**Kick-off: palm-sized quadcopter with guarded rotors**

Our customer is a mail-order house that sells toys under its own label and reopens the price with us every spring. It wants a small indoor quadcopter for beginners, who will fly it into walls, curtains and hands. The handset and USB charger exist already. We supply the craft with its cell.

What it must do:
- Hold its height unaided, flip on command, and steer away from an obstacle or a waved hand in front, behind and on both sides.
- Answer the 2.4 GHz handset at 30 m.
- Hover for 6 minutes a charge on one 3.7 V lithium cell, drawing 8 W.
- Show the flyer at a glance which end is the front.

Limits:
- The tray in the gift box leaves 100 mm across, 95 mm nose to tail and 40 mm in height.
- Flying mass 24 g.
- It must survive falls from 1 m onto a hard floor. Dry rooms only.
- Walls, furniture and a flat palm must not touch the turning rotors. The guards come off only with a tool.
- The cell is charged outside the craft. The charger takes a two-pole BT2.0 plug; each half of that connector is about 5.6 x 3 x 5.5 mm. Reaching the cell must need a tool, and whatever holds it in must not get lost.
- The customer's service desk must be able to change a worn motor without soldering.
- The visible top is in the customer's silver.

Volume is 100,000 a year. The cost aim is 9.50 US dollars ex works, cell included, without handset and charger.

We have our own toolroom, presses from micro-shot to 250 t, two-shot and blow moulding, ultrasonic welding, and paint and pad-printing lines. Around us are stampers, turners, spring makers, foam and film converters, board assemblers, and motor, magnet and cell makers.

---

**Four discs and a cell in one tray**

The tray sets the rotors. Large discs hover on less power, so I first try the largest: guards 46 mm across in the corners of the 100 x 95 mm space. Level with the ends of a 30 mm long cell, the room between them is then only 12 mm wide. A 17 mm cell and the board would lie under the discs. I settle on guards 36.6 mm across, with the axes 53 mm apart sideways and 48 mm fore and aft. The same place is then 21 mm wide, and body, board and cell all fit between the rotors. The propellers are 30.6 mm across in rings of 34 mm bore, which leaves 1.7 mm at the tips.

The energy picks the cell. Six minutes at 8 W is 0.8 Wh, and a 220 mAh pouch holds 0.22 x 3.7 = 0.81 Wh. It measures 30 x 17 x 7 mm and weighs 5.7 g. At 25 C it gives 5.5 A, against 4.3 A at full throttle and 4.7 A at most.

**Turning a 30 mm propeller at 32,000 rpm**

Brushless motors would last longer, but four of them need 24 power switches where brushed motors need four. The cost aim decides for brushed coreless motors, 6 x 15 mm. Gearing has no use here: the motor runs at 60,000 rpm unloaded, and the propeller needs about 32,000 rpm in hover. So each propeller is pressed straight onto the 0.8 mm shaft. Its blind bore has three flats that the shaft crushes by 0.04 mm each, and the shaft's tip sets the height, 0.3 mm clear of the motor's bearing tube.

The motor gives 0.58 mN m/A. At full throttle it draws 1.05 A, so 0.61 mN m, against a peak of 0.8. Hover is estimated to take 0.37 mN m, slightly over the rated 0.35. At 24 g it would be 0.37 x 24/29 = 0.31 mN m, so the craft must lose that mass, and then the motors' life must be tested. Full throttle should reach 41,000 rpm, and thrust goes with speed squared: (41/32)² = 1.6 times the weight. That should do for a flip on a fresh cell. Two sintered bronze bushes guide each motor's shaft, and the lower one takes the thrust of only about 0.12 N. In dry rooms they need no seals.

The rotors turn in opposite pairs, which takes two hands of motor and of propeller. Front propellers are grey and rear ones black, so the flyer sees the heading and no extra mould is needed.

**One frame for all four axes**

I could screw four motor arms to a body, but then every joint tilts an axis. Instead one PP moulding holds the deck, the four rings and the four motor pods. PP is light and bends before it breaks. All of it draws along the rotor axes. The slots that let air reach the motor run out at the pod's foot, and where the mould's halves shut on each other the faces lean 3 degrees. Each can is pushed down between three crush ribs, 0.1 mm tight at each, onto ledges. The pods are also the feet. Three struts, 1.8 mm wide and 1 mm thick, carry each pod.

**Guards that let the propeller in**

A guard moulded with its ring would shut the propeller out, since the spokes close the top and the pod the bottom. So the cage is a separate PP moulding. Hooks would save twelve screws, but the guard must need a tool. Three 1.0 x 4 mm screws from below hold each cage. One cage fits all four corners, so a single tool design runs 400,000 a year, which serves the cost.

Six bare spokes would leave up to 16 mm between them at the rim, and a 10 mm rod or a child's finger would reach the blades from above. So a ring joins the spokes halfway along, and the hole in the crown is only 6.4 mm across. No gap in the cage is then wider than 6.5 mm, and the tip of a finger 8 mm thick stays about 3 mm off the blades. The ring covers 73 of the bore's 908 mm², or 8%. What thrust that costs isn't in the hover figures.

**Body and cell**

The canopy is ABS, because it takes the silver paint without the pretreatment that PP needs. The belly is PP with a 0.7 mm wall. Four 1.2 x 4 mm screws go up through belly and deck into the canopy and clamp all three.

The cell lies in a bay 31.2 mm long, behind a hinged ABS door. A sliding cover would need fewer parts, but it comes away in the hand and gets lost. The door turns on a 0.8 mm pin and shuts with an M1.6 screw in a brass insert. The screw's waisted shank keeps it in the door when it is loose. A foam pad takes up the cell's swelling. The BT2.0 pair sits on a free lead, so that fingers can part it outside the craft, and stows in a pocket over the cell.

**Seeing obstacles for little money**

Four ranging chips would measure distance well, but the price won't bear them. I use four 3 mm infrared lamps, one to each side, and two 38 kHz receivers, one in the chin and one looking down from the belly. Each lamp has its own controller port, so lighting them in turn tells the direction. Black sleeves with shrunk-on boots keep their light out of the body. For height there is a barometer under open-cell foam, and vents in the belly let air in.

**Board and leads**

One 0.8 mm board lies on the deck with a six-axis gyro, the radio and the motor switches. Motor leads turn under the can, rise inside the pod, and pass beside the inner strut under a hook that keeps them from the blades. They end in plugs under the board, so a motor changes without soldering. Motors have two poles, lamps three and receivers four, so neither a lamp's nor the receivers' plug enters a motor's socket. The plugs carry 2 A, and the controller limits a motor to 1.45 A. The antenna is a quarter-wave wire laid under the spine.

**Putting it together**

The motors go into the frame first, then the board. With the frame upside down, three lamp sleeves snap in, their leads and the motors' are plugged, the belly goes on, and the receivers' plug goes in through the open bay. Upright again, it takes the nose lamp, button and canopy, and then the body screws from below. Propellers, cages, cell and door follow. For a worn motor, the service desk takes out the cell, pulls the receivers' plug through the open bay, and takes off the cage, propeller and belly.

**Check against the brief**

The model below doesn't have the changes named here yet; closer guards under the rotors, lighter mouldings and stronger struts all hold up its release.

- Size: met, at 89.6 x 84.6 x 33 mm against 100 x 95 x 40 mm.
- Mass: missed. The cell is 5.7 g, the motors 6.8 g, and the mouldings, board and screws about 15 g. With chips, paint and leads it comes to about 29 g. Walls of 0.7 to 1.2 mm are the main place to save. The mouldings and board must lose 5 g, plus what the guards and struts gain, and still survive the falls.
- Hover power: missed, at 2.3 A x 3.7 V = 8.5 W. At 24 g it would be about 8.5 x (24/29)^1.5 = 6.4 W.
- Flight time: missed, at 0.22 Ah / 2.3 A = 5.7 minutes to an empty cell, and nearer five in use. A longer cell would mean moving the door's hinge and screw, and would add mass. At 24 g the same cell should last 5 x 8.5 / 6.4 = 6.6 minutes in use. The cages' rings, the closer guards under the rotors and the larger struts may use up that spare tenth, so the flight must be timed with them.
- Flips: to be tested. The thrust is estimated to fall to about 1.3 times the weight on a nearly empty cell, and it must be measured on moulded propellers in their cages.
- Height hold, obstacle sensing and 30 m radio: to be tested. The side and rear echoes depend on the receiver that looks down, and reach it far off its axis. If they prove too weak, receivers that look sideways and aft must be added.
- Falls from 1 m: to be tested. The slender struts will bend in a hard fall on one foot. They need a larger section, sized by that test.
- Rotors shielded: met in shape for walls, flat furniture and a flat palm, with the crown 5.2 mm above the hub and the rings 1.7 mm outside the tips. How far a bump bends the rings isn't shown; it must be worked out, and the rings stiffened if they reach the blades. From above, the cage keeps out a child's finger too. Missed for narrow things: a rod thinner than 6.5 mm still passes the cage, and the corner of a chair can reach the blades from below, between the struts. A child's finger fits there too, so the gaps between the struts must be made too narrow for a finger or a chair's corner to reach the blades. That costs some thrust and flight time. Thin bars would bend under a finger, and the motor leads cross there, so the bars' spacing and section must be worked out together with the stronger struts.
- Tool for guards and cell, with the door and its screw staying on the craft: met, as all are screwed shut and the door's 1.3 mm hole holds back the 1.6 mm thread.
- BT2.0 charging, motor change without soldering, front and rear told apart, silver top: met.
- Volume: not shown yet. Moulding every structural piece suits 100,000 a year, but cavities, press hours and assembly time, with 19 screws a craft, must be worked out.
- Cost: not costed. Brushed motors, lamps in place of ranging chips and the common cage serve it. Parts and assembly must be priced against the 9.50 dollars before release.

One more risk stays in assembly. Nothing keys the two hands of motor and propeller, so the line must sort them by lead colour and by blade.

design.py (build123d, millimetres) builds the pieces and their assembly, and ends with product, the parts list, where each made piece names the folder of its shop programs. Its other words: bodies: what moves as one, the first standing still; joins: how the copies of a body hold; joints: a tree, each at 0 in the pose drawn; after: joints that move first; holds_by: the pair that keeps a setting, or hand, or load; lifted: off the floor for this move; flexible: thin and springy; stops: copies that meet at the end of a range; cables: drawn only; order: each copy with the way it comes from, and how far; show: about six seconds of the product at work; comes_out: pulls right out; yearly: how many are made in a year; spec: the ratings, loads, sizes and flows of such a product; drives: what moves each axis; balances: it walks, flies, swims or balances. Part 1 of 2:

FILE: design.py
"""Palm-sized quadcopter with four caged rotors. The nose points to -y."""

import functools
import math
from bisect import bisect
from itertools import accumulate

from build123d import *


# Rotor pattern: name, side, end, heading of the inner strut, hand (1 is anticlockwise from above), angle of the first blade
ROTOR_X, ROTOR_Y = 26.5, 24
ROTORS = [("front right", -1, -1, 30, 1, -55), ("front left", 1, -1, 150, -1, 33), ("rear left", 1, 1, 210, 1, -10), ("rear right", -1, 1, 330, -1, -31)]
ROTORS_A, ROTORS_B = ROTORS[::2], ROTORS[1::2]  # A turns anticlockwise and B clockwise

# Levels
FLOOR_Z = 6  # underside of the belly
BELLY_SEAM = 17
CANOPY_SEAM = 20
BAND_Z, BAND_TOP = 19.2, 22.8
WALL, THIN_WALL, LOBE_WALL = 0.8, 0.7, 1.1  # deck and skirt; belly, pods and ribs; the skirt at the side eyes
DRAFT, LEAST_DRAFT = 1, 0.6
SHUT_OFF = 3  # the lean of faces on which a mould's halves shut on each other

# Rings, struts and pods
BORE_R, BAND_WALL = 17, 0.9
LUG_R, LUG_D, LUG_TOP, LUG_ANGLE = 18.9, 2.2, 20.8, 60
CHEEK_R, CHEEK_W, CHEEK_FOOT_W, CHEEK_TOP, CHEEK_PLAY = 18.6, 3.2, 4.6, 22.5, 0.1  # the blends from a lug into the band
STRUT_W, STRUT_T, STRUT_Z, STRUT_SLOPE = 1.8, 1, 16, 17
TAB_W, INNER_TAB_W, TAB_FLARE = 3.6, 2.4, 1.5
POD_TOP_D, POD_FOOT_D, POD_FLOOR = 9.1, 8.7, 0.9
POD_SLOT_W, POD_SLOT_TOP, POD_SLOT_R = 2.6, 8.8, 3.15
GRIP_D, GRIP_W, LEDGE_R = 5.8, 0.8, 2.3  # crush ribs for a 6 mm motor can
LEAD_ANGLE, LEAD_NOTCH_W, LEAD_NOTCH_Z = 31, 1.7, 11.5
LEAD_D, LEAD_BESIDE, LEAD_BEND = 0.5, 1.85, 1.6  # the pair of leads beside the inner strut
HOOK_R, HOOK_L = 10.5, 2

# Cage
RIM_R, RIM_TOP = 18.3, 24
CROWN_OD, CROWN_ID, CROWN_T, CAGE_TOP = 10.6, 6.4, 1.2, 30.2
SPOKES, SPOKE_W, SPOKE_T, KNEE_R, SPOKE_BOW = 6, 0.95, 0.95, 11.5, 24
FLARE_W, FLARE_L = 2.8, 1.8  # the blends at both ends of a spoke
LUG_LID = 0.5  # over the blind pilot holes

# Motor: coreless 6 x 15
MOTOR_D, MOTOR_L, MOTOR_Z = 6, 15, 2.6
SHAFT_D, SHAFT_OUT = 0.8, 4.5
CAN_WALL, TUBE_D, TUBE_L, BUSH_D, BUSH_L = 0.3, 1.9, 10.8, 1.5, 1.5
MAGNET_D, MAGNET_L, COIL_ID, COIL_OD, COMMUTATOR_D, CAP_Z, CAP_T = 4, 8.5, 4.4, 5, 1.6, -14.6, 0.6
BRUSH_T, BRUSH_PRESS = 0.1, 0.04  # the brushes are sprung against the commutator
MOTOR_TOP = MOTOR_Z + MOTOR_L

# Propeller. Blade rows: radius, then y and z of the trailing edge and of the leading edge, above the hub's foot
HUB_D, HUB_H, HUB_Z = 5.6, 5.6, 18.2
HUB_BORE, HUB_GRIP, HUB_CORE = 1, 0.72, 4  # a bore with three flats, which the 0.8 mm shaft crushes
BLADES, CAMBER = 3, 0.04
BLADE_T = 0.8  # along the blade's thickest line, so that the mould fills
BLADE_EDGE, BLADE_NOSE, BLADE_TAIL = 0.15, 1, 2.6  # the aerofoil: its edges, and the lengths of its round nose and of its taper
BLADE_THINNING = [1, 1, 1, 1, 1, 0.95, 0.7, 0.45]  # share of the thickness in each row
CHORD_STEPS = [0, 0.08, 0.18, 0.32, 0.5, 0.7, 0.85, 0.95, 1]
BLADE = [(1.6, -1.7, 0.8, 1.8, 4.9), (4, -2.8, 0.8, 4.2, 4.7), (6.5, -3.5, 0.9, 5.2, 4.3), (9, -3.5, 1.1, 4.8, 4),
         (11.5, -3, 1.4, 3.7, 3.6), (13.5, -2.2, 1.8, 2.4, 3.1), (14.8, -1.3, 2.1, 1.2, 2.8), (15.3, -0.6, 2.3, 0.5, 2.6)]

# Canopy. Hull rows: y, half width at the seam, top, fullness
CANOPY_WALL, ROOF_WALL, END_WALL = 0.9, 0.95, 1.2  # the sides, the spine and wings, and the ends at the tail and the wing tips
NOSE_Y, NOSE_L, TAIL_Y = -33.7, 9.7, 29.6
HULL = [(NOSE_Y + NOSE_L, 8.6, 31.3, 2.4), (-19, 9.4, 32.7, 2.4), (-14, 10.9, 33.2, 2.3), (-8, 11.8, 33, 2.3), (2, 11.8, 31.8, 2.5),
        (12, 11.8, 30.3, 2.9), (20, 11.8, 28.8, 3.3), (26, 11.8, 27.2, 3.4), (31, 11.8, 25.2, 3.4)]
WING_X, WING_TOP, WING_FRONT, WING_LIP_X, WING_LIP_Z = 24.4, 24.2, -19, 23.1, 19.3
CANOPY_RING_R, CREASE_R = 18.4, 0.8
WING_OPEN_FROM, WING_OPEN_TO, WING_OPEN_Y = 6.6, 22, 25
SCOOP_X, SCOOP_Y, SCOOP_R, SCOOP_TOP_R, SCOOP_SIDE_LEAN, SCOOP_END_LEAN = 7.5, -9.2, 2.5, 16, 19, 49

# Body in plan: for the front and the rear quarter, three points of the arc from the end to the side lobe
CHIN_Y, CHIN_FOOT_Y, LOBE_X, LOBE_FOOT_X = -27.5, -23.6, 22.8, 18.4
BELLY_FOOT = [(8, CHIN_FOOT_Y), (10.9, -14.5), (LOBE_FOOT_X, -5), (LOBE_FOOT_X, 5), (10.9, 14.5), (8.4, TAIL_Y - 0.4)]
CHIN_CORNER, TAIL_CORNER, LOBE_CORNER, BELLY_EDGE = 3.5, 5, 3, 1.2
TAIL_KNEE_Z, TAIL_FOOT_Y = 13.4, 21.5
DECK_WINDOW_X, DECK_WINDOW_Y, DECK_SLOT_X, DECK_SLOT_Y, LEAD_ROOM = 8.3, 14.8, 6.2, 26.6, 3

# Screws
BODY_SCREW_X, BODY_SCREW_Y, BODY_SCREW_D, BODY_PILOT = 13.2, 4.9, 1.2, 0.95
BOSS_D, WELL_D, NEST_H = 3, 2.7, 0.7
SMALL_SCREW_D, SMALL_PILOT, SCREW_L, SCREW_PLAY = 1, 0.75, 4, 0.2
BODY_SCREWS = [(sx * BODY_SCREW_X, sy * BODY_SCREW_Y) for sx in (-1, 1) for sy in (-1, 1)]
BODY_SCREW_Z = BAND_Z - WALL
BOARD_SCREWS = [(8.5, 6.8), (-8.5, -6.8)]
BOARD_BOSS_Z = 16.4
POST_D, POST_GAP = 1.3, 0.15  # posts that keep the receivers in place

# Eyes: where each sleeve's face lies, and which way it looks
SLEEVE_D, SLEEVE_L, SLEEVE_BORE, SLEEVE_MOUTH, SLEEVE_LIP = 4.4, 4.6, 2.95, 2.3, 0.7
EAR_AT, EAR_T, EAR_W, EAR_H = 2.2, 0.8, 6, 1.6
JAW_Y, JAW_W, JAW_T, JAW_BARB, JAW_LEAD = 2.9, 1.2, 0.7, 0.5, 1.1  # the hooks that take a sleeve's ears
JAW_FACE, JAW_CATCH, EYE_WINDOW = -EAR_AT - EAR_T - 0.1, -EAR_H / 2 - 0.05, 2 * JAW_Y - JAW_W
SPIGOT_L, BOOT_L, BOOT_END_W, BOOT_END_T = 0.6, 3.6, 4, 1.4  # the boot that shuts a sleeve's back
NOSE_EYE = ((0, NOSE_Y - 0.3, CANOPY_SEAM), (0, -1, 0))
BELLY_EYES = [((-LOBE_X - 1, 0, BELLY_SEAM), (-1, 0, 0)), ((LOBE_X + 1, 0, BELLY_SEAM), (1, 0, 0)), ((0, TAIL_Y + 1.3, BELLY_SEAM), (0, 1, 0))]
LED_D, LED_H, LED_FLANGE_D, LED_FLANGE, LED_LEG, LEG_PITCH = 3, 4.2, 3.8, 1, 1.8, 2.54  # T-1 lamp
CHIN_EYE_Z, CHIN_BEZEL_D, CHIN_BEZEL_H, CHIN_DISH_D, LENS_D, RECEIVER_Y = 10.9, 6, 0.4, 4.6, 3.2, -23.4
RECEIVER_W, RECEIVER_H, RECEIVER_T, RECEIVER_LEG, LENS_SEAT = 5, 4, 2, 2, 3.15
RECEIVER_LEGS = {0: 1, -1: 0, 1: -1}  # the leg, in pitches along its x, of a receiver's output (0), ground (-1) and supply (1)
RECEIVER_PAD_Y = RECEIVER_Y - 0.1
FLOOR_EYE_X, FLOOR_POST_Y = 14.6, 2.1  # the receiver whose lens stands out under the belly, for the side and tail echoes

# Battery bay and door
CELL_W, CELL_L, CELL_T, CELL_BOARD, CELL_Z = 17, 30, 7, 2, 8  # a 701728 pouch and its protection board
CELL_TOP = CELL_Z + CELL_T
BAY_X, BAY_Y, BAY_LEAD, STOP_X, STOP_TOP = 9.1, 15.6, 0.6, 6.2, 11
ARCH_Y, ARCH_W = 1.1, 6.2
DOOR_T, DOOR_GAP, DOOR_SWING, TONGUE_T, TONGUE_X = 1, 0.3, 100, 2, 5.7
HINGE_Y, KNUCKLE_R, KNUCKLE_X, PIN_D, PIN_L = -18.4, 1.5, 4, 0.8, 16  # the pin's line passes behind the front pods
KNURL_D, KNURL_L, KNUCKLE_BORE = 1, 2.5, 1.05
HINGE_Z = FLOOR_Z + KNUCKLE_R
LOCK_Y, LOCK_EAR_R, LOCK_HOLE, LOCK_BOSS_D = 18.6, 2.2, 1.3, 5.2  # the door's screw
LOCK_D, LOCK_PITCH, LOCK_L, LOCK_THREAD, LOCK_NECK = 1.6, 0.35, 6, 2.5, 1.15  # M1.6 x 6 with a waisted shank
INSERT_D, INSERT_L, INSERT_TIGHT = 2.6, 2.5, 0.08
INSERT_Z = FLOOR_Z + DOOR_T + LOCK_THREAD + 0.1  # the loosened screw's thread has room between door and insert
PAD_W, PAD_L, PAD_T, PAD_SQUEEZED, PAD_CORNER = 8, 10, 1.5, 1, 0.8  # soft open-cell foam
VENT_X, VENT_Y, VENT_W, VENT_L = 3, 24, 1.2, 3

# The battery's in-line connector, BT2.0, stows in a pocket over the cell; its leads are AWG 24
BT_W, BT_T, BT_L, BT_NOSE, BT_PITCH, BT_PLAY, POWER_LEAD_D = 5.6, 3, 5.5, 3, 2, 0.2, 1.1
BT_Y, BT_Z = BAY_Y - BT_PLAY - BT_L, CELL_TOP + BT_PLAY + BT_T / 2
POCKET_W, HOOD_Y, HOOD_L, RAIL_H, RAIL_END, TUNNEL_W, TUNNEL_H = 6.3, 5.7, 3.6, 2.4, 15.1, 3.8, 2.5

# Board and what stands on it
BOARD_T, BOARD_X, BOARD_END_X, BOARD_FRONT, BOARD_REAR, BOARD_SHOULDER, BOARD_NECK = 0.8, 10.8, 6.6, -20.6, 21, 11, 17.5
BOARD_TOP = CANOPY_SEAM + BOARD_T
ACH_PITCH, ACH_L, ACH_H, ACH_DEPTH, ACH_GRIP, ACH_AXIS = 1.2, 4.3, 1.4, 3.4, 0.3, 0.8  # JST ACH: the plug goes in square to the board
MOTOR_POLES, EMITTER_POLES, RECEIVER_POLES = 2, 3, 4  # each kind of lead has its own plug; an emitter's first pole is blank
PLUG_TIGHT = 0.06  # the plugs' friction lock
SOCKET_X, MOTOR_SOCKET_Y, EYE_SOCKET_Y = 6.6, 11.9, 1
MOTOR_SOCKETS = [(sx * SOCKET_X, sy * MOTOR_SOCKET_Y, 90 - sx * 90) for _, sx, sy, *_ in ROTORS]  # mouth x, y and heading, under the board
EYE_SOCKETS = [(-SOCKET_X, EYE_SOCKET_Y - ACH_PITCH / 2, 180), (SOCKET_X, EYE_SOCKET_Y + ACH_PITCH / 2, 0), (2.3, 17.8, 0)]
RECEIVER_SOCKET = (SOCKET_X, -5.45, 0)  # a finger reaches it through the open bay
NOSE_SOCKET = (0, -20.1, 270)  # on top of the board
POWER_PADS, POWER_HOLE = {-1: (0, -9.2), 1: (0, -13.4)}, 0.85  # the battery lead's minus and plus
RELIEF_X, RELIEF_Y, RELIEF_HOLE = 4.5, -18.7, 1.2  # the holes that keep its bending off the solder
ANTENNA_AT, ANTENNA_HOLE, ANTENNA_FREE = (-9.3, -3.2), 0.75, 2.6
BAROMETER_AT, BAROMETER_H, BAROMETER_PAD, BAROMETER_PAD_X = (8.4, 0.6), 0.95, 4, 8.9  # its whole lid lies under the pad
BAROMETER_LAND_Z = BOARD_TOP + BAROMETER_H + PAD_SQUEEZED
BUTTON_Y, BUTTON_D, BUTTON_TOP, BUTTON_STROKE = 14.8, 4.4, 30, 0.2
COLLAR_D, COLLAR_Z, COLLAR_PLAY, BUTTON_FOOT_D = 6.6, 26.6, 0.25, 3
SWITCH_H, PLUNGER_D, PLUNGER_H = 1.6, 1.5, 1
BUTTON_FLANGE_D, BUTTON_FLANGE_T, BUTTON_PLAY = 5.8, 0.9, 0.4  # with this play the canopy can't hold the switch down
BUTTON_Z = BOARD_TOP + SWITCH_H

UP = (Align.CENTER, Align.CENTER, Align.MIN)
DOWN = (Align.CENTER, Align.CENTER, Align.MAX)


def lean(height, angle=DRAFT):
    return height * math.tan(math.radians(angle))


def strut_z(radius):
    """The middle of a strut, which falls from the ring to the pod."""
    return STRUT_Z + STRUT_T / 2 - lean(BORE_R - radius, STRUT_SLOPE)


def duct_place(rotor, z=0.0):
    """A rotor's axis, with x along its inner strut."""
    return Location((rotor[1] * ROTOR_X, rotor[2] * ROTOR_Y, z), rotor[3])


def lead_side(rotor):
    """The side of the inner strut on which the motor's leads run."""
    return rotor[1] * rotor[2]


def eye_plane(eye):
    """The face of an eye's sleeve: z looks out, x lies level."""
    return Plane(eye[0], x_dir=Vector(0, 0, 1).cross(Vector(eye[1])), z_dir=eye[1])


def on_rings(radius, front, side, tail=TAIL_Y):
    """The points of a plan whose four arcs follow the rings at that radius."""
    at_y = lambda y: (ROTOR_X - math.sqrt(radius**2 - (abs(y) - ROTOR_Y) ** 2), y)
    lobe = ROTOR_Y - math.sqrt(radius**2 - (ROTOR_X - side) ** 2)
    return [at_y(front), at_y(-BAY_Y), (side, -lobe), (side, lobe), at_y(BAY_Y), at_y(tail)]


def body_plan(points, inset=0.0, lobe_corner=LOBE_CORNER):
    """The four-pointed plan of the body between the rings."""
    with BuildSketch() as plan:
        with BuildLine():
            for sx in (1, -1):
                half = [(sx * x, y) for x, y in points]
                ThreePointArc(*half[:3])
                Line(*half[2:4])
                ThreePointArc(*half[3:])
            for x, y in (points[0], points[-1]):
                Line((-x, y), (x, y))
        make_face()
        fillet([v for v in plan.vertices() if v.Y < -BAY_Y], CHIN_CORNER)
        fillet([v for v in plan.vertices() if v.Y > BAY_Y], TAIL_CORNER)
        if lobe_corner:
            fillet([v for v in plan.vertices() if abs(v.X) > points[2][0] - 0.01], lobe_corner)
        if inset:
            offset(amount=-inset, kind=Kind.INTERSECTION)
    return plan.sketch.face()


SEAM_PLAN = on_rings(BORE_R, CHIN_Y, LOBE_X)


# ---------------------------------------------------------------- frame


def pod_bore():
    """Behind each slot it has a leaning flat, on which the mould shuts."""
    depth = BELLY_SEAM - POD_FLOOR
    with BuildPart() as bore:
        for across, z in ((POD_SLOT_R, POD_FLOOR), (POD_SLOT_R + lean(depth, SHUT_OFF), BELLY_SEAM)):
            with BuildSketch(Plane.XY.offset(z)):
                RegularPolygon(across, 3, major_radius=False)
        loft()
        with Locations((0, 0, POD_FLOOR)):
            Cone(POD_FOOT_D / 2 - THIN_WALL, POD_TOP_D / 2 - THIN_WALL, depth, align=UP, mode=Mode.INTERSECT)
    return bore.part


def pod_slots():
    """Three slots that run out at the foot and let air reach the can."""
    with BuildPart() as slots:
        with BuildSketch(Plane.YZ.offset(POD_SLOT_R)) as window:
            half = POD_SLOT_W / 2
            Polygon((-half - lean(POD_SLOT_TOP), -1), (half + lean(POD_SLOT_TOP), -1), (half, POD_SLOT_TOP), (-half, POD_SLOT_TOP), align=None)
            fillet(window.vertices().group_by(Axis.Y)[-1], 0.8)
        slot = extrude(amount=2, mode=Mode.PRIVATE)
        with PolarLocations(0, 3, LUG_ANGLE):
            add(slot)
    return slots.part


def crush_rib():
    """Its flanks have draft and its narrow crest has none. It has a lead-in at the top and a ledge for the can."""
    grip, back, top, foot = GRIP_D / 2, POD_FOOT_D / 2 - WALL / 2, BELLY_SEAM - 0.2, POD_FLOOR - 0.2
    with BuildPart() as rib:
        with BuildSketch(Plane.XY.offset(top)):
            Polygon((grip - 0.05, 0), (grip + 0.6, -GRIP_W / 2), (back, -GRIP_W / 2), (back, GRIP_W / 2), (grip + 0.6, GRIP_W / 2), align=None)
        extrude(amount=foot - top, taper=-LEAST_DRAFT)
        with BuildSketch(Plane.XZ):
            Polygon((grip, foot), (back, foot), (back, top), (grip + 0.5, top), (grip, top - 1), align=None)
        extrude(amount=GRIP_W, both=True, mode=Mode.INTERSECT)
        with BuildSketch(Plane.XY.offset(MOTOR_Z)):
            with Locations((LEDGE_R, 0)):
                Rectangle(back - LEDGE_R, GRIP_W + 0.4, align=(Align.MIN, Align.CENTER))
        extrude(amount=foot - MOTOR_Z, taper=-3 * DRAFT)
    return rib.part


def pod():
    with BuildPart() as part:
        with BuildSketch(Plane.XZ) as profile:
            Polygon((0, 0), (POD_FOOT_D / 2, 0), (POD_TOP_D / 2 + 0.08, strut_z(POD_TOP_D / 2)), (POD_TOP_D / 2, BELLY_SEAM), (0, BELLY_SEAM), align=None)
            fillet(profile.vertices().group_by(Axis.Y)[0].sort_by(Axis.X)[-1], 0.8)
        revolve(axis=Axis.Z)
        add(pod_bore(), mode=Mode.SUBTRACT)
        with PolarLocations(0, 3):
            add(crush_rib())
        add(pod_slots(), mode=Mode.SUBTRACT)
    return part.part


def strut():
    with BuildPart() as part:
        with BuildSketch(Plane.XZ):
            bar = [(r, strut_z(r)) for r in (POD_TOP_D / 2 - WALL / 2, BORE_R)] + [(BORE_R + 0.3, strut_z(BORE_R))]
            Polygon(*[(r, z - STRUT_T / 2) for r, z in bar], *[(r, z + STRUT_T / 2) for r, z in bar[::-1]], align=None)
        extrude(amount=STRUT_W / 2, both=True)
    return part.part


def tab_face(draft):
    """A tab's inner face, as radius and height, from the band down to the strut's middle."""
    return [(BORE_R, BAND_Z), (BORE_R - lean(BAND_Z - strut_z(BORE_R), draft), strut_z(BORE_R))]


def tab(width, draft):
    """The flared tab by which a strut hangs from the band."""
    top, middle = tab_face(draft)
    with BuildPart() as part:
        with BuildSketch(Plane.YZ.offset(BORE_R - 2)) as face:
            with Locations((0, STRUT_Z)):
                Rectangle(width, BAND_Z - STRUT_Z, align=(Align.CENTER, Align.MIN))
            with Locations((0, BAND_Z)):
                Rectangle(width + 4 * TAB_FLARE, 1, align=(Align.CENTER, Align.MIN))
            fillet([v for v in face.vertices() if abs(v.Y - BAND_Z) < 0.01 and abs(v.X) < width / 2 + 0.01], TAB_FLARE)
        extrude(amount=4)
        with BuildSketch(Plane.XZ):
            Polygon(top, middle, (middle[0], STRUT_Z), (BORE_R + BAND_WALL - lean(BAND_Z - STRUT_Z), STRUT_Z), (BORE_R + BAND_WALL, BAND_Z), align=None)
        revolve(axis=Axis.Z, mode=Mode.INTERSECT)
    return part.part


def lead_hook(side):
    """A hook beside the inner strut. The leads pass under it, so they can't rise into the blades."""
    near, far = STRUT_W / 2, 2 * LEAD_BESIDE - STRUT_W / 2 - 0.2
    with BuildPart() as hook:
        with BuildSketch(Plane.YZ.offset(HOOK_R).shift_origin((HOOK_R, 0, strut_z(HOOK_R)))):
            corners = [(near - 0.6, 0), (far, 0), (far, -0.8), (far + THIN_WALL, -0.8), (far + THIN_WALL, WALL), (near - 0.6, WALL)]
            Polygon(*[(side * y, z) for y, z in corners[::side]], align=None)
        extrude(amount=HOOK_L, dir=(1, 0, lean(1, STRUT_SLOPE)))
    return hook.part


def lead_notch(side):
    """Where a motor's leads leave the top of its pod."""
    with BuildPart() as notch:
        with BuildSketch(Plane.XY.offset(LEAD_NOTCH_Z)):
            with PolarLocations(POD_TOP_D / 2 - THIN_WALL / 2, 1, side * LEAD_ANGLE):
                Rectangle(2 * THIN_WALL, LEAD_NOTCH_W)
        extrude(amount=BELLY_SEAM - LEAD_NOTCH_Z, taper=-SHUT_OFF)
    return notch.part


def lug():
    """A screw lug. Its blends into the band rise as two cheeks, which clock the cage by its boss."""
    root, gap = BORE_R + BAND_WALL / 2, (LUG_D + CHEEK_PLAY) / 2
    with BuildPart() as part:
        with BuildSketch(Plane.XY.offset(BAND_Z)):
            Polygon((root, -CHEEK_FOOT_W / 2), (CHEEK_R, -CHEEK_W / 2), (CHEEK_R, CHEEK_W / 2), (root, CHEEK_FOOT_W / 2), align=None)
        extrude(amount=CHEEK_TOP - BAND_Z, taper=DRAFT)
        with BuildSketch(Plane.YZ):
            half = [(gap, LUG_TOP), (gap, CHEEK_TOP - 0.5), (gap + 0.3, CHEEK_TOP)]
            Polygon(*half, *[(-y, z) for y, z in half[::-1]], align=None)
        extrude(amount=LUG_R, mode=Mode.SUBTRACT)
        with BuildSketch(Plane.XY.offset(BAND_Z)):
            with Locations((LUG_R, 0)):
                Circle(LUG_D / 2)
                Rectangle(LUG_R - root, LUG_D, align=(Align.MAX, Align.CENTER))
        extrude(amount=LUG_TOP - BAND_Z)
        with Locations((LUG_R, 0, BAND_Z)):
            Cylinder((SMALL_SCREW_D + 0.1) / 2, LUG_TOP - BAND_Z, align=UP, mode=Mode.SUBTRACT)
    return part.part


def duct(side):
    """One ring with its lugs, tabs, struts and pod, and the way for the leads on that side."""
    with BuildPart() as part:
        with BuildSketch(Plane.XZ):
            taper = lean(BAND_TOP - BAND_Z)
            Polygon((BORE_R, BAND_Z), (BORE_R + BAND_WALL, BAND_Z), (BORE_R + BAND_WALL - taper, BAND_TOP), (BORE_R + taper, BAND_TOP), align=None)
        revolve(axis=Axis.Z)
        with PolarLocations(0, 3, LUG_ANGLE):
            add(lug())
        # The inner tab lies flush with the deck's skirt
        add(tab(INNER_TAB_W, 0))
        with PolarLocations(0, 2, 120, 240):
            add(tab(TAB_W, SHUT_OFF))
        add(pod())
        with PolarLocations(0, 3):
            add(strut())
        add(lead_hook(side))
        add(lead_notch(side), mode=Mode.SUBTRACT)
    return part.part


def nose_plan(inset=0.0):
    with BuildSketch() as plan:
        with Locations((0, HULL[0][0])):
            Ellipse(HULL[0][1] - inset, NOSE_L - inset)
        with Locations((0, CHIN_Y + WALL + inset)):
            Rectangle(30, 30, align=(Align.CENTER, Align.MAX), mode=Mode.INTERSECT)
    return plan.sketch.face()


def eye_seat(eye):
    """The room that a sleeve takes in a seam. Outside the skin it runs out in a cone."""
    radius = SLEEVE_D / 2 + 0.03
    return eye_plane(eye).location * turned((0, -SLEEVE_L), (radius, -SLEEVE_L), (radius, 0), (0, radius))


def at_ears(eye, outline, draft):
    """One prism at each of a sleeve's ears, from its side view: out of the eye's face, and up. It widens upward by the draft."""
    side = Plane(eye[0], x_dir=eye[1], z_dir=Vector(eye[1]).cross(Vector(0, 0, 1)))
    with BuildPart() as pair:
        with BuildSketch(side):
            Polygon(*outline, align=None)
        extrude(amount=EAR_W, both=True)
        with BuildSketch(eye_plane(eye)):
            with GridLocations(2 * JAW_Y, 0, 2, 1):
                half = [(JAW_W / 2 + lean(up, draft), up) for up in (-SLEEVE_D, SLEEVE_D)]
                Polygon(*half, *[(-x, up) for x, up in half[::-1]], align=None)
        extrude(amount=-SLEEVE_L, mode=Mode.INTERSECT)
    return pair.part


def eye_hooks(eye):
    """The ears slide in between the skirt and two hooks, whose barbs snap under them."""
    root, tip, back = BAND_Z - BELLY_SEAM, JAW_CATCH - JAW_LEAD, JAW_FACE - JAW_T
    return at_ears(eye, [(JAW_FACE, root), (back - lean(root - tip), root), (back, tip), (JAW_FACE - 0.2, tip), (JAW_FACE + JAW_BARB, JAW_CATCH - 0.2),
                         (JAW_FACE + JAW_BARB, JAW_CATCH), (JAW_FACE, JAW_CATCH)], SHUT_OFF)


def hook_windows(eye):
    """The mould reaches the barbs through the deck."""
    top, skirt = CANOPY_SEAM - BELLY_SEAM, 0.1 - EAR_AT
    wider = lean(top - JAW_CATCH, LEAST_DRAFT)
    return at_ears(eye, [(JAW_FACE, JAW_CATCH), (skirt + lean(JAW_CATCH, SHUT_OFF), JAW_CATCH), (skirt, 0), (skirt + wider, top), (JAW_FACE - wider, top)], SHUT_OFF)


def nose_cradle():
    """Two ledges under the nose eye's ears, each with a post behind."""
    floor, wall, back = BELLY_SEAM + 0.4 - CANOPY_SEAM, -1.4, JAW_FACE - JAW_T
    return at_ears(NOSE_EYE, [(back + lean(floor), floor), (wall, floor), (wall, JAW_CATCH), (JAW_FACE, JAW_CATCH), (JAW_FACE, -0.3), (JAW_FACE - 0.2, 0), (back, 0)], -DRAFT)


def post(x, y, tip, root):
    """A slim post that hangs from above."""
    with BuildPart() as part:
        with Locations((x, y, tip)):
            Cone(POST_D / 2, POST_D / 2 + lean(root - tip, 0.8), root - tip, align=UP)
    return part.part


@functools.cache
def make_frame():
    with BuildPart() as frame:
        # Deck with its skirt, and the nose as a shallow tub
        extrude(Pos(0, 0, BELLY_SEAM) * body_plan(SEAM_PLAN), CANOPY_SEAM - BELLY_SEAM, dir=(0, 0, 1))
        extrude(Pos(0, 0, BELLY_SEAM) * body_plan(on_rings(BORE_R, CHIN_Y, LOBE_X - LOBE_WALL + WALL), WALL), BAND_Z - BELLY_SEAM, dir=(0, 0, 1), mode=Mode.SUBTRACT)
        extrude(Pos(0, 0, BELLY_SEAM) * nose_plan(), CANOPY_SEAM - BELLY_SEAM, dir=(0, 0, 1))
        extrude(Pos(0, 0, BELLY_SEAM + 0.75) * nose_plan(CANOPY_WALL), CANOPY_SEAM - BELLY_SEAM, dir=(0, 0, 1), mode=Mode.SUBTRACT)
        add([nose_cradle(), *map(eye_hooks, BELLY_EYES)])
        add([hook_windows(eye) for eye in BELLY_EYES], mode=Mode.SUBTRACT)
        # Windows for the sockets and their leads, the antenna's joint and the eyes; a bridge stays behind the chin's receiver
        behind_receiver = RECEIVER_Y + RECEIVER_T + POST_GAP + POST_D / 2 + 0.1
        with BuildSketch(Plane.XY.offset(BAND_Z)):
            RectangleRounded(2 * DECK_WINDOW_X, 2 * DECK_WINDOW_Y, 1)
            RectangleRounded(2 * DECK_SLOT_X, 2 * DECK_SLOT_Y - 1, 1)
            RectangleRounded(2 * BODY_SCREW_X, 4.4, 0.8)
            with GridLocations(0, 2 * MOTOR_SOCKET_Y, 1, 2):
                RectangleRounded(2 * (SOCKET_X + LEAD_ROOM), 3.6, 0.4)
            with Locations((SOCKET_X, RECEIVER_SOCKET[1])):
                RectangleRounded(2 * LEAD_ROOM - 1, 4 * ACH_PITCH, 0.4)
            with Locations((-DECK_WINDOW_X, ANTENNA_AT[1] + 0.5)):
                RectangleRounded(ANTENNA_FREE - 2 * (ANTENNA_AT[0] + DECK_WINDOW_X), ANTENNA_FREE + 1, 0.8)
            with Locations((0, TAIL_Y - WALL - EYE_WINDOW / 2), (-LOBE_X + LOBE_WALL + EYE_WINDOW / 2, 0), (LOBE_X - LOBE_WALL - EYE_WINDOW / 2, 0)):
                Rectangle(EYE_WINDOW, EYE_WINDOW)
            with Locations((0, behind_receiver)):
                Rectangle(3 * DECK_SLOT_X, POST_D + 0.4, mode=Mode.SUBTRACT)
            with Locations(*BODY_SCREWS):
                Circle((BODY_SCREW_D + SCREW_PLAY) / 2)
        extrude(amount=WALL, mode=Mode.SUBTRACT)
        add(post(0, behind_receiver, CHIN_EYE_Z, BAND_Z))
        add(post(FLOOR_EYE_X, FLOOR_POST_Y, FLOOR_Z + THIN_WALL + RECEIVER_T + POST_GAP, BAND_Z))
        # Two nests locate the canopy by its rear bosses
        with BuildSketch(Plane.XY.offset(CANOPY_SEAM)):
            with GridLocations(2 * BODY_SCREW_X, 0, 2, 1):
                with Locations((0, BODY_SCREW_Y)):
                    Circle(BOSS_D / 2 + 0.1 + THIN_WALL)
                    Circle(BOSS_D / 2 + 0.1, mode=Mode.SUBTRACT)
        extrude(amount=NEST_H)
        with Locations(*[(x, y, CANOPY_SEAM) for x, y in BOARD_SCREWS]):
            Cone(BOSS_D / 2 - 0.15, BOSS_D / 2 - 0.08, CANOPY_SEAM - BOARD_BOSS_Z, align=DOWN)
            Cylinder(SMALL_PILOT / 2, CANOPY_SEAM - BOARD_BOSS_Z, align=DOWN, mode=Mode.SUBTRACT)
        for eye in (NOSE_EYE, *BELLY_EYES):
            add(eye_seat(eye), mode=Mode.SUBTRACT)
        with Locations(*[duct_place(rotor) for rotor in ROTORS]):
            with Locations((0, 0, BAND_Z)):
                Cylinder(BORE_R + BAND_WALL / 2, WALL, align=UP, mode=Mode.SUBTRACT)
        add([duct_place(rotor) * duct(lead_side(rotor)) for rotor in ROTORS])
    return frame.part


# ---------------------------------------------------------------- cage


def spoke_line():
    """The middle of a spoke, as radius and height: from the crown to the knee, and bowed down to the rim."""
    z = CAGE_TOP - CROWN_T / 2
    return [(CROWN_OD / 2 - 0.6, z), (KNEE_R, z), ((BORE_R + RIM_R) / 2, RIM_TOP - 0.55)]


@functools.cache
def make_cage():
    crown, knee, foot = spoke_line()
    with BuildPart() as spoke:
        with BuildLine(Plane.XZ) as path:
            Line(crown, knee)
            RadiusArc(knee, foot, SPOKE_BOW)
            fillet(path.vertices().sort_by(Axis.X)[1], 1.2)
        with BuildSketch(Plane.YZ.offset(crown[0])):
            with Locations((0, crown[1])):
                RectangleRounded(SPOKE_W, SPOKE_T, 0.25)
        sweep(path=path.line)
        step = FLARE_L / path.wire().length
        for end, way in ((0, 1), (1, -1)):
            for share, width in ((0, FLARE_W), (0.55, SPOKE_W + 0.35), (1, SPOKE_W - 0.1)):
                at = end + way * share * step
                with BuildSketch(Plane(path.wire() @ at, x_dir=(0, 1, 0), z_dir=path.wire() % at)):
                    RectangleRounded(width, SPOKE_T - 0.1, 0.3)
            loft()
    with BuildPart() as cage:
        with BuildSketch(Plane.XZ) as rings:
            Polygon((BORE_R, BAND_TOP), (RIM_R, BAND_TOP), (RIM_R, RIM_TOP), (BORE_R, RIM_TOP), align=None)
            fillet(rings.vertices().group_by(Axis.Y)[-1].sort_by(Axis.X)[-1], 0.4)
            with Locations(((CROWN_OD + CROWN_ID) / 4, crown[1])):
                RectangleRounded((CROWN_OD - CROWN_ID) / 2, CROWN_T, 0.25)
            # A ring halfway along the spokes keeps fingers out
            halfway = path.wire() @ 0.5
            with Locations((halfway.X, halfway.Z)):
                RectangleRounded(SPOKE_W, SPOKE_T, 0.25)
        revolve(axis=Axis.Z)
        with PolarLocations(0, SPOKES, 180 / SPOKES):
            add(spoke.part)
        # Screw bosses, which reach down outside the band and centre the cage on it
        with BuildSketch(Plane.XY.offset(BAND_TOP)):
            with PolarLocations(LUG_R, 3, LUG_ANGLE):
                Circle(LUG_D / 2)
                Rectangle(LUG_R - BORE_R - 0.6, LUG_D, align=(Align.MAX, Align.CENTER))
        extrude(amount=RIM_TOP - BAND_TOP)
        with BuildSketch(Plane.XY.offset(LUG_TOP)):
            with PolarLocations(LUG_R, 3, LUG_ANGLE):
                Circle(LUG_D / 2)
                Rectangle(LUG_R - BORE_R, LUG_D, align=(Align.MAX, Align.CENTER))
            Circle(BORE_R + BAND_WALL + 0.05, mode=Mode.SUBTRACT)
        extrude(amount=BAND_TOP - LUG_TOP)
        with Locations((0, 0, LUG_TOP)):
            with PolarLocations(LUG_R, 3, LUG_ANGLE):
                Cylinder(SMALL_PILOT / 2, RIM_TOP - LUG_LID - LUG_TOP, align=UP, mode=Mode.SUBTRACT)
                Cone(SMALL_SCREW_D / 2 + 0.05, SMALL_PILOT / 2, 0.3, align=UP, mode=Mode.SUBTRACT)
    return cage.part


# ---------------------------------------------------------------- propellers


def camber_point(row, share):
    """A point of a blade's camber line, from the trailing edge at 0 to the leading edge at 1."""
    x, y0, z0, y1, z1 = row
    return Vector(x, y0 + share * (y1 - y0), z0 + share * (z1 - z0) + 4 * share * (1 - share) * CAMBER * (y1 - y0))


def foil_height(row, thickest, share):
    """The aerofoil's upright thickness there: a round nose, and a taper to the trailing edge."""
    chord = math.hypot(row[3] - row[1], row[4] - row[2])
    tail = max(0, 1 - share * chord / min(BLADE_TAIL, 0.65 * chord))
    nose = max(0, 1 - (1 - share) * chord / min(BLADE_NOSE, 0.35 * chord))
    return (BLADE_EDGE + (thickest - BLADE_EDGE) * (1 - tail**2) * math.sqrt(1 - nose**2)) * chord / (row[3] - row[1])


def blade():
    sections = []
    for row, thinning in zip(BLADE, BLADE_THINNING):
        top, under = ([camber_point(row, at) + Vector(0, 0, way * foil_height(row, BLADE_T * thinning, at) / 2) for at in CHORD_STEPS] for way in (1, -1))
        sections.append(Wire([Edge.make_spline(top, parameters=CHORD_STEPS), Edge.make_line(top[-1], under[-1]),
                              Edge.make_spline(under, parameters=CHORD_STEPS), Edge.make_line(under[0], top[0])]))
    return Solid.make_loft(sections)


@functools.cache
def make_propeller_a():
    """Turns anticlockwise, seen from above."""
    with BuildPart() as propeller:
        Cylinder(HUB_D / 2, HUB_H, align=UP)
        fillet(propeller.edges().group_by(Axis.Z)[-1], 0.3)
        with PolarLocations(0, BLADES):
            add(blade())
        with BuildSketch(Plane.XZ):
            # The bore's lead-in, and the dish and the dimple in the hub's top
            seat, dimple = MOTOR_TOP + SHAFT_OUT - HUB_Z, SHAFT_D / 2
            Polygon((0, 0), (HUB_BORE / 2 + 0.1, 0), (0, HUB_BORE / 2 + 0.3), align=None)
            Polygon((0, seat + 0.9), (dimple, seat + 0.9), (dimple, HUB_H - 0.3), (1.4, HUB_H - 0.3), (1.6, HUB_H), (0, HUB_H), align=None)
            # The hub is cored out from below
            inner, outer, taper = HUB_GRIP / 2 + THIN_WALL + 0.1, HUB_D / 2 - THIN_WALL, lean(HUB_CORE, LEAST_DRAFT)
            Polygon((inner - taper, 0), (outer + taper, 0), (outer, HUB_CORE), (inner, HUB_CORE), align=None)
        revolve(axis=Axis.Z, mode=Mode.SUBTRACT)
        # The bore is blind: the shaft's tip sets the propeller's height above the motor
        with BuildSketch():
            Circle(HUB_BORE / 2)
            RegularPolygon(HUB_GRIP / 2, 3, major_radius=False, mode=Mode.INTERSECT)
        extrude(amount=seat, mode=Mode.SUBTRACT)
    return propeller.part


@functools.cache
def make_propeller_b():
    """Turns clockwise, seen from above."""
    with BuildPart() as propeller:
        mirror(make_propeller_a(), Plane.XZ)
    return propeller.part


# ---------------------------------------------------------------- canopy


def hull_section(y, half, top, fullness, base):
    """An arch across the hull, which leans in from its base by the draft."""
    high, turns = top - base, [k * math.pi / 400 for k in range(401)]
    slant = min(lean(high, 2), 0.6 * half)
    rise = [abs(math.sin(t)) ** (2 / fullness) if 0 < k < 400 else 0 for k, t in enumerate(turns)]
    fine = [Vector((half - slant * r) * math.copysign(abs(math.cos(t)) ** (2 / fullness), math.cos(t)), y, base + high * r) for t, r in zip(turns, rise)]
    run = [0, *accumulate((b - a).length for a, b in zip(fine, fine[1:]))]
    spots = [(bisect(run, s := run[-1] * k / 12) - 1, s) for k in range(1, 12)]
    points = [fine[0], *(fine[i] + (fine[i + 1] - fine[i]) * ((s - run[i]) / (run[i + 1] - run[i])) for i, s in spots), fine[-1]]
    ways = [Vector(-slant, 0, way * high).normalized() * (run[-1] / 12) for way in (1, -1)]
    return Wire([Edge.make_spline(points, ways, parameters=list(range(13)), scale=False), Edge.make_line(points[-1], points[0])])


def evenly(rows, count):
    """Rows at even steps, on curves that pass through the given ones without overshoot."""
    steps = [math.hypot(b[0] - a[0], max(abs(b[1] - a[1]), abs(b[2] - a[2]))) for a, b in zip(rows, rows[1:])]
    rates = [[(v - u) / h for u, v in zip(a, b)] for a, b, h in zip(rows, rows[1:], steps)]
    slopes = [rates[0], *([2 * p * q / (p + q) if p * q > 0 else 0 for p, q in zip(a, b)] for a, b in zip(rates, rates[1:])), rates[-1]]
    out = []
    for i in range(count):
        s, k = i * sum(steps) / (count - 1), 0
        while k < len(steps) - 1 and s > steps[k]:
            s, k = s - steps[k], k + 1
        t, h = s / steps[k], steps[k]
        out.append([(1 + 2 * t) * (1 - t) ** 2 * a + t * (1 - t) ** 2 * h * p + t * t * (3 - 2 * t) * b + t * t * (t - 1) * h * q
                    for a, b, p, q in zip(rows[k], rows[k + 1], slopes[k], slopes[k + 1])])
    return out


@functools.cache
def hull(wall):
    """The teardrop with its domed nose; with a wall, the room inside it."""
    base = CANOPY_SEAM - 0.5 * bool(wall)
    near = [(HULL[max(k - 1, 0)], HULL[min(k + 1, len(HULL) - 1)]) for k in range(len(HULL))]
    inset = lambda k, i: wall * math.hypot(1, (near[k][1][i] - near[k][0][i]) / (near[k][1][0] - near[k][0][0]))
    rows = [(y, half - inset(k, 1), top - inset(k, 2) * ROOF_WALL / CANOPY_WALL, fullness) for k, (y, half, top, fullness) in enumerate(HULL)]
    y, half, top, fullness = rows[0]
    dome = [(y - (NOSE_L - wall) * math.sqrt(1 - f * f), half * f, base + (top - base) * f * (1 - 0.2 * f * f * math.sqrt(1 - f * f)), fullness)
            for f in (0.12, 0.25, 0.4, 0.55, 0.7, 0.82, 0.92)]
    return Solid.make_loft([hull_section(*row, base) for row in evenly(dome + rows, 30)])


@functools.cache
def scoop(wall):
    """What is cut from the hull's side to leave the spine."""
    with BuildPart() as cutter:
        for rise, corner in ((-wall * ROOF_WALL / CANOPY_WALL, SCOOP_R + wall / 2), (11, SCOOP_TOP_R + wall)):
            back = lambda angle: wall / math.cos(math.radians(angle)) + lean(rise, angle)
            with BuildSketch(Plane.XY.offset(WING_TOP + rise)) as level:
                with Locations((SCOOP_X - back(SCOOP_SIDE_LEAN), SCOOP_Y - back(SCOOP_END_LEAN))):
                    Rectangle(40, 70, align=(Align.MIN, Align.MIN))
                fillet(level.vertices().group_by(Axis.X)[0].sort_by(Axis.Y)[0], corner)
        loft(ruled=True)
        if not wall:
            fillet([e for e in cutter.edges().group_by(Axis.Z)[0] if e.center().X < 40 and e.center().Y < 50], 0.6)
    return cutter.part


@functools.cache
def canopy_body(wall):
    """The canopy's outside as one solid; with a wall, the room inside it."""
    foot = WING_LIP_Z - bool(wall)
    with BuildPart() as body:
        add(hull(wall))
        add([scoop(wall), scoop(wall).mirror(Plane.YZ)], mode=Mode.SUBTRACT)
        if not wall:
            # The creases along the spine and down the cheeks
            peak = body.vertices().sort_by(Axis.Z)[-1].Z
            fillet([e for e in body.edges() if max(v.Z for v in e.vertices()) > peak - 0.01 and e.length > peak - CANOPY_SEAM], CREASE_R)
        with Locations((0, WING_FRONT, foot)):
            Box(2 * ROTOR_X, TAIL_Y + 1 - WING_FRONT, WING_TOP - wall * ROOF_WALL / CANOPY_WALL - foot, align=(Align.CENTER, Align.MIN, Align.MIN))
        more = wall * (END_WALL / CANOPY_WALL - 1)
        plan = body_plan(on_rings(CANOPY_RING_R, NOSE_Y - 2, WING_X - more, TAIL_Y - more), wall, lobe_corner=0)
        extrude(Pos(0, 0, foot) * plan, 16, dir=(0, 0, 1), taper=DRAFT, mode=Mode.INTERSECT)
        if not wall:
            fillet([e for e in body.edges() if all(v.Y > TAIL_Y - 2.2 and v.Z > WING_TOP + 1.1 for v in e.vertices())], 1)
            fillet([e for e in body.edges() if all(abs(v.X) > WING_LIP_X and v.Z > WING_TOP - 0.1 for v in e.vertices())], 0.5)
    return body.part


def canopy_bosses():
    """What hangs under the roof: four screw bosses, the button's collar and a land for the barometer's pad."""
    with BuildPart() as bosses:
        with Locations(*[(x, y, CANOPY_SEAM) for x, y in BODY_SCREWS]):
            Cone(BOSS_D / 2, BOSS_D / 2 + lean(WING_TOP - CANOPY_SEAM), WING_TOP - CANOPY_WALL / 2 - CANOPY_SEAM, align=UP)
        with Locations((0, BUTTON_Y, COLLAR_Z)):
            Cone(COLLAR_D / 2, COLLAR_D / 2 + lean(5), 5, align=UP)
        with Locations((BAROMETER_PAD_X, BAROMETER_AT[1], BAROMETER_LAND_Z)):
            Box(BAROMETER_PAD, BAROMETER_PAD, WING_TOP - CANOPY_WALL / 2 - BAROMETER_LAND_Z, align=UP)
        add(hull(CANOPY_WALL / 2) + Box(40, 20, WING_TOP, align=UP, mode=Mode.PRIVATE), mode=Mode.INTERSECT)
    return bosses.part


def wing_openings():
    """Behind the bands, the side walls are left open."""
    with BuildPart() as openings:
        with BuildSketch(Plane.XY.offset(BAND_TOP - 0.2)):
            with GridLocations(WING_OPEN_FROM + WING_OPEN_TO, 0, 2, 1):
                Rectangle(WING_OPEN_TO - WING_OPEN_FROM, 2 * WING_OPEN_Y)
        extrude(amount=BAND_Z - BAND_TOP, taper=-3 * DRAFT)
    return openings.part


@functools.cache
def make_canopy():
    with BuildPart() as canopy:
        add(canopy_body(0))
        add(canopy_body(CANOPY_WALL), mode=Mode.SUBTRACT)
        # The rim stands on the deck; only the wing tips reach down past it
        with Locations((0, 0, CANOPY_SEAM)):
            Box(2 * WING_LIP_X, 80, 2, align=DOWN, mode=Mode.SUBTRACT)
        add(wing_openings(), mode=Mode.SUBTRACT)
        add(canopy_bosses())
        with Locations(*[(x, y, CANOPY_SEAM) for x, y in BODY_SCREWS]):
            Cylinder(BODY_PILOT / 2, WING_TOP - ROOF_WALL - CANOPY_SEAM, align=UP, mode=Mode.SUBTRACT)
        with Locations((0, BUTTON_Y, COLLAR_Z)):
            Cylinder((BUTTON_D + COLLAR_PLAY) / 2, 5, align=UP, mode=Mode.SUBTRACT)
        add(eye_seat(NOSE_EYE), mode=Mode.SUBTRACT)
    return canopy.part


@functools.cache
def make_power_button():
    stem, top = COLLAR_Z - BUTTON_PLAY - BUTTON_Z, BUTTON_TOP - BUTTON_Z
    flange = stem - BUTTON_FLANGE_T
    with BuildPart() as button:
        with BuildSketch(Plane.XZ) as profile:
            Polygon((0, 0), (BUTTON_FOOT_D / 2, 0), (BUTTON_FOOT_D / 2 + lean(flange), flange), (BUTTON_FLANGE_D / 2, flange), (BUTTON_FLANGE_D / 2, stem), (BUTTON_D / 2, stem),
                    (BUTTON_D / 2, top), (BUTTON_D / 2 - 0.7, top), (BUTTON_D / 2 - 1, top - 0.25), (0, top - 0.25), align=None)
            fillet(profile.vertices().group_by(Axis.Y)[-1].sort_by(Axis.X)[-1], 0.3)
        revolve(axis=Axis.Z)
    return button.part


# ---------------------------------------------------------------- belly and door


@functools.cache
def belly_body(wall):
    """The belly's outside as one solid; with a wall, the room inside it."""
    with BuildPart() as body:
        loft([Pos(0, 0, FLOOR_Z) * body_plan(BELLY_FOOT, wall), Pos(0, 0, BELLY_SEAM) * body_plan(SEAM_PLAN, wall)], ruled=True)
        ramp = Vector(0, FLOOR_Z - TAIL_KNEE_Z, TAIL_Y - TAIL_FOOT_Y).normalized()
        split(bisect_by=Plane((0, TAIL_FOOT_Y, FLOOR_Z), z_dir=ramp).offset(wall))
        if wall:
            split(bisect_by=Plane.XY.offset(FLOOR_Z + wall))
        under = [f for f in body.faces() if f.normal_at().Z < -0.6]
        fillet({e for f in under for e in f.edges()}, BELLY_EDGE - wall)
    return body.part


def door_plan(gap):
    """The door in plan, with the hinge's tongue and the screw's ear; with a gap, its opening."""
    with BuildSketch() as plan:
        RectangleRounded(2 * (BAY_X - DOOR_GAP + gap), 2 * (BAY_Y - DOOR_GAP + gap), 1 + gap)
        front = HINGE_Y - (KNUCKLE_R * math.tan(math.radians(DOOR_SWING / 2)) if gap else 0)
        Rectangle(2 * (KNUCKLE_X + gap), -front, align=(Align.CENTER, Align.MAX))
        SlotCenterPoint((0, LOCK_Y / 2), (0, LOCK_Y), 2 * (LOCK_EAR_R + gap))
    return plan.sketch.face()


def door_opening():
    """The opening, with a lead-in for the cell."""
    with BuildPart() as opening:
        extrude(Pos(0, 0, FLOOR_Z) * door_plan(DOOR_GAP), DOOR_T, dir=(0, 0, 1))
        with BuildSketch(Plane.YZ):
            with Locations((0, FLOOR_Z)):
                Trapezoid(2 * (BAY_Y + BAY_LEAD), 2 * BAY_LEAD, 45, align=(Align.CENTER, Align.MIN))
        extrude(amount=BAY_X - 1, both=True)
    return opening.part


def drafted_block(width, front, rear, high):
    """A block that stands on the level of the cell's top, or hangs from it. It widens downward."""
    with BuildPart() as block:
        with BuildSketch(Plane.XY.offset(CELL_TOP)):
            with Locations((0, (front + rear) / 2)):
                Rectangle(width, rear - front)
        extrude(amount=high, taper=math.copysign(SHUT_OFF, high))
    return block.part


def bay(wall):
    """The room for the cell, for its connector and for the leads to that; with a wall, the arch, hood and rails round them. All is open below and aft."""
    width, front = POCKET_W + 2 * wall, BT_Y - BT_L - (POCKET_W - BT_W) / 2 - wall
    with BuildPart() as room:
        with BuildSketch(Plane.XZ.offset(-ARCH_Y)):
            with Locations((0, FLOOR_Z + wall / 2)):
                Trapezoid(2 * (BAY_X + wall), CELL_TOP + wall / 2 - FLOOR_Z, 90 - DRAFT, align=(Align.CENTER, Align.MIN))
        extrude(amount=ARCH_W / 2 + 1, both=True)
        if wall:
            # The arch's ends lean, since the mould shuts flush with them
            with BuildSketch(Plane.YZ):
                with Locations((ARCH_Y, FLOOR_Z)):
                    Trapezoid(ARCH_W + 2 * lean(CELL_TOP - FLOOR_Z, SHUT_OFF), BELLY_SEAM - FLOOR_Z, 90 - SHUT_OFF, align=(Align.CENTER, Align.MIN))
            extrude(amount=2 * BAY_X, both=True, mode=Mode.INTERSECT)
            add(drafted_block(TUNNEL_W + 2 * wall, ARCH_Y - ARCH_W / 2, BT_Y - BT_L, TUNNEL_H + wall))
            add(drafted_block(width, HOOD_Y, HOOD_Y + HOOD_L, BT_T + 2 * BT_PLAY + wall))
            add(drafted_block(width, front, RAIL_END, RAIL_H))
        else:
            add(drafted_block(TUNNEL_W, ARCH_Y - ARCH_W / 2 - 1, BT_Y, TUNNEL_H))
            add(drafted_block(width, front, BAY_Y, BT_T + 2 * BT_PLAY))
    return room.part


def lock_bore():
    """The way for the door's screw, up to the floor on which its insert stands."""
    return turned((0, FLOOR_Z), (LOCK_D / 2 + 0.7, FLOOR_Z), (LOCK_D / 2 + 0.6, INSERT_Z - WALL - 0.4), (LOCK_D / 2 + 0.1, INSERT_Z - WALL), (LOCK_D / 2 + 0.1, INSERT_Z), (0, INSERT_Z))

def screw_wells(wall):
    """The wells for the body screws' heads; with a wall, the tubes round them."""
    foot, top = (FLOOR_Z + WALL / 2, BAND_Z) if wall else (FLOOR_Z, BODY_SCREW_Z)
    with BuildPart() as wells:
        with Locations(*[(x, y, foot) for x, y in BODY_SCREWS]):
            Cone(WELL_D / 2 + wall + lean(top - foot, LEAST_DRAFT), WELL_D / 2 + wall, top - foot, align=UP)
    return wells.part


def chin_plane():
    """The chin's face at the receiver."""
    slope = Vector(0, CHIN_Y - CHIN_FOOT_Y, BELLY_SEAM - FLOOR_Z)
    at = Vector(0, CHIN_FOOT_Y, FLOOR_Z) + slope * ((CHIN_EYE_Z - FLOOR_Z) / slope.Z)
    return Plane(at, x_dir=(1, 0, 0), z_dir=Vector(1, 0, 0).cross(slope))


def belly_fittings():
    """What stands on the floor and runs into the walls: cell stops, hinge lugs, the door screw's boss and the receiver's pad."""
    with BuildPart() as fittings:
        with BuildSketch(Plane.XY.offset(FLOOR_Z)):
            with Locations(*[(sx * (STOP_X + 4), sy * (BAY_Y + 0.5)) for sx in (-1, 1) for sy in (-1, 1)]):
                Rectangle(8, 1)
        extrude(amount=STOP_TOP - FLOOR_Z, taper=DRAFT)
        with BuildSketch(Plane.XY.offset(FLOOR_Z)):
            with Locations((0, LOCK_Y)):
                Circle(LOCK_EAR_R + DOOR_GAP + WALL)
                Rectangle(2 * (LOCK_EAR_R + DOOR_GAP + WALL), LOCK_Y - BAY_Y, align=(Align.CENTER, Align.MAX))
            Rectangle(2 * BAY_X, 2 * BAY_Y, mode=Mode.SUBTRACT)
        extrude(amount=DOOR_T + WALL)
        with Locations((0, LOCK_Y, FLOOR_Z)):
            Cone(LOCK_BOSS_D / 2 + lean(INSERT_Z + INSERT_L - FLOOR_Z), LOCK_BOSS_D / 2, INSERT_Z + INSERT_L - FLOOR_Z, align=UP)
        with BuildSketch(Plane.YZ):
            with Locations((HINGE_Y, HINGE_Z)):
                Circle(PIN_D / 2 + THIN_WALL)
                Rectangle(PIN_D + 2 * THIN_WALL, KNUCKLE_R, align=(Align.CENTER, Align.MAX))
        extrude(amount=2 * BAY_X, both=True)
        with BuildSketch(Plane.XY.offset(CHIN_EYE_Z + RECEIVER_W / 2)):
            with Locations((0, RECEIVER_PAD_Y)):
                Rectangle(RECEIVER_W, 4, align=(Align.CENTER, Align.MAX))
        extrude(amount=FLOOR_Z - CHIN_EYE_Z - RECEIVER_W / 2, taper=-LEAST_DRAFT)
        add(belly_body(WALL / 2), mode=Mode.INTERSECT)
    return fittings.part


def strut_notches():
    """The rim's notches for the inner struts and the leads beside them; they also locate the belly."""
    with BuildPart() as notches:
        for rotor in ROTORS:
            near, far = -INNER_TAB_W / 2 - 0.15, LEAD_BESIDE + 0.9
            with BuildSketch(duct_place(rotor, STRUT_Z - 0.15)):
                with Locations((BORE_R - 1, lead_side(rotor) * (near + far) / 2)):
                    Rectangle(3, far - near, align=(Align.MIN, Align.CENTER))
            extrude(amount=2, taper=-SHUT_OFF)
    return notches.part


@functools.cache
def make_belly():
    with BuildPart() as belly:
        add(belly_body(0))
        add(belly_body(THIN_WALL), mode=Mode.SUBTRACT)
        add([belly_fittings(), bay(THIN_WALL), screw_wells(THIN_WALL)])
        add([bay(0), screw_wells(0), strut_notches(), *map(eye_seat, BELLY_EYES)], mode=Mode.SUBTRACT)
        with Locations(*[(x, y, BODY_SCREW_Z) for x, y in BODY_SCREWS]):
            Cylinder((BODY_SCREW_D + SCREW_PLAY) / 2, 2, align=UP, mode=Mode.SUBTRACT)
        # Door opening, the gap between the hinge lugs, and the seats of the hinge pin
        add(door_opening(), mode=Mode.SUBTRACT)
        with Locations((0, HINGE_Y - KNUCKLE_R - 0.2, FLOOR_Z)):
            Box(2 * (KNUCKLE_X + DOOR_GAP), 4 * KNUCKLE_R, 2 * KNUCKLE_R, align=(Align.CENTER, Align.MIN, Align.MIN), mode=Mode.SUBTRACT)
        with Locations((0, HINGE_Y, HINGE_Z)):
            Cylinder(PIN_D / 2, 4 * BAY_X, rotation=(0, 90, 0), mode=Mode.SUBTRACT)
        # The way for the door's screw, and its insert's seat with a lead-in
        with Locations((0, LOCK_Y)):
            add(lock_bore(), mode=Mode.SUBTRACT)
        with Locations((0, LOCK_Y, INSERT_Z + INSERT_L)):
            CounterSinkHole((INSERT_D - INSERT_TIGHT) / 2, INSERT_D / 2 + 0.2, INSERT_L)
        # The receiver's bezel, dish and lens seat
        with BuildSketch(chin_plane().offset(-WALL / 2)):
            Circle(CHIN_BEZEL_D / 2)
        extrude(amount=(WALL / 2 + CHIN_BEZEL_H) / -chin_plane().z_dir.Y, dir=(0, -1, 0))
        with Locations(Plane(chin_plane().origin + Vector(0, 0.3, 0), z_dir=(0, -1, 0))):
            Cone(LENS_D / 2, CHIN_DISH_D / 2 + 0.3, 1.6, align=UP, mode=Mode.SUBTRACT)
            Cylinder(LENS_SEAT / 2, 2 * (RECEIVER_Y - chin_plane().origin.Y), mode=Mode.SUBTRACT)
        with Locations((FLOOR_EYE_X, 0, FLOOR_Z)):
            Cylinder(LENS_SEAT / 2, THIN_WALL, align=UP, mode=Mode.SUBTRACT)
        # Vents for the barometer, through which the status lamps shine
        with BuildSketch(Plane.XY.offset(FLOOR_Z)):
            with Locations((-VENT_X, VENT_Y), (VENT_X, VENT_Y)):
                SlotOverall(VENT_L, VENT_W, rotation=90)
        extrude(amount=TAIL_KNEE_Z - FLOOR_Z - 1, mode=Mode.SUBTRACT)
    return belly.part


@functools.cache
def make_battery_door():
    with BuildPart() as door:
        # The tongue thickens towards the hinge, where the open door's stop bends it most
        with BuildSketch(Plane.YZ):
            Polygon((HINGE_Y, FLOOR_Z), (-PAD_L / 2, FLOOR_Z), (-PAD_L / 2, FLOOR_Z + DOOR_T), (2 - BAY_Y, FLOOR_Z + DOOR_T + 0.4),
                    (HINGE_Y + 2, FLOOR_Z + TONGUE_T), (HINGE_Y, FLOOR_Z + TONGUE_T), align=None)
        extrude(amount=TONGUE_X, both=True)
        extrude(Pos(0, 0, FLOOR_Z) * door_plan(0), TONGUE_T, dir=(0, 0, 1), mode=Mode.INTERSECT)
        extrude(Pos(0, 0, FLOOR_Z) * door_plan(0), DOOR_T, dir=(0, 0, 1))
        # The screw's thread is driven through this hole once, and then keeps it in the door
        with Locations((0, LOCK_Y, FLOOR_Z)):
            Cylinder(LOCK_HOLE / 2, DOOR_T, align=UP, mode=Mode.SUBTRACT)
        with Locations((0, HINGE_Y, HINGE_Z)):
            Cylinder(KNUCKLE_R, 2 * KNUCKLE_X, rotation=(0, 90, 0))
        with Locations((0, HINGE_Y, FLOOR_Z)):
            Box(2 * KNUCKLE_X, KNUCKLE_R, KNUCKLE_R, align=(Align.CENTER, Align.MIN, Align.MIN))
        with Locations((0, HINGE_Y, HINGE_Z)):
            Cylinder(KNUCKLE_BORE / 2, 2 * KNUCKLE_X, rotation=(0, 90, 0), mode=Mode.SUBTRACT)
    return door.part


@functools.cache
def make_emitter_sleeve():
    """Its face lies on z = 0, and it looks along +z."""
    with BuildPart() as sleeve:
        Cylinder(SLEEVE_D / 2, SLEEVE_L - SPIGOT_L, align=DOWN)
        fillet(sleeve.edges().group_by(Axis.Z)[-1], 0.3)
        Cylinder(LED_FLANGE_D / 2 + 0.05, SLEEVE_L, align=DOWN)
        with BuildSketch(Plane.XY.offset(-EAR_AT)):
            RectangleRounded(EAR_W, EAR_H, 0.4)
        extrude(amount=-EAR_T)
        with BuildSketch(Plane.XZ):
            Polygon((0, 0), (SLEEVE_MOUTH / 2 + 0.2, 0), (SLEEVE_MOUTH / 2, -SLEEVE_LIP), (SLEEVE_BORE / 2, -1.2), (SLEEVE_BORE / 2, 0.3 - SLEEVE_L),
                    (SLEEVE_BORE / 2 + 0.15, -SLEEVE_L), (0, -SLEEVE_L), align=None)
        revolve(axis=Axis.Z, mode=Mode.SUBTRACT)
    return sleeve.part


# ---------------------------------------------------------------- board and pads


def board_outline():
    half = [(BOARD_END_X, BOARD_FRONT), (BOARD_END_X, -BOARD_NECK), (BOARD_X, -BOARD_SHOULDER), (BOARD_X, BOARD_SHOULDER), (BOARD_END_X, BOARD_NECK), (BOARD_END_X, BOARD_REAR)]
    return half + [(-x, y) for x, y in half[::-1]]
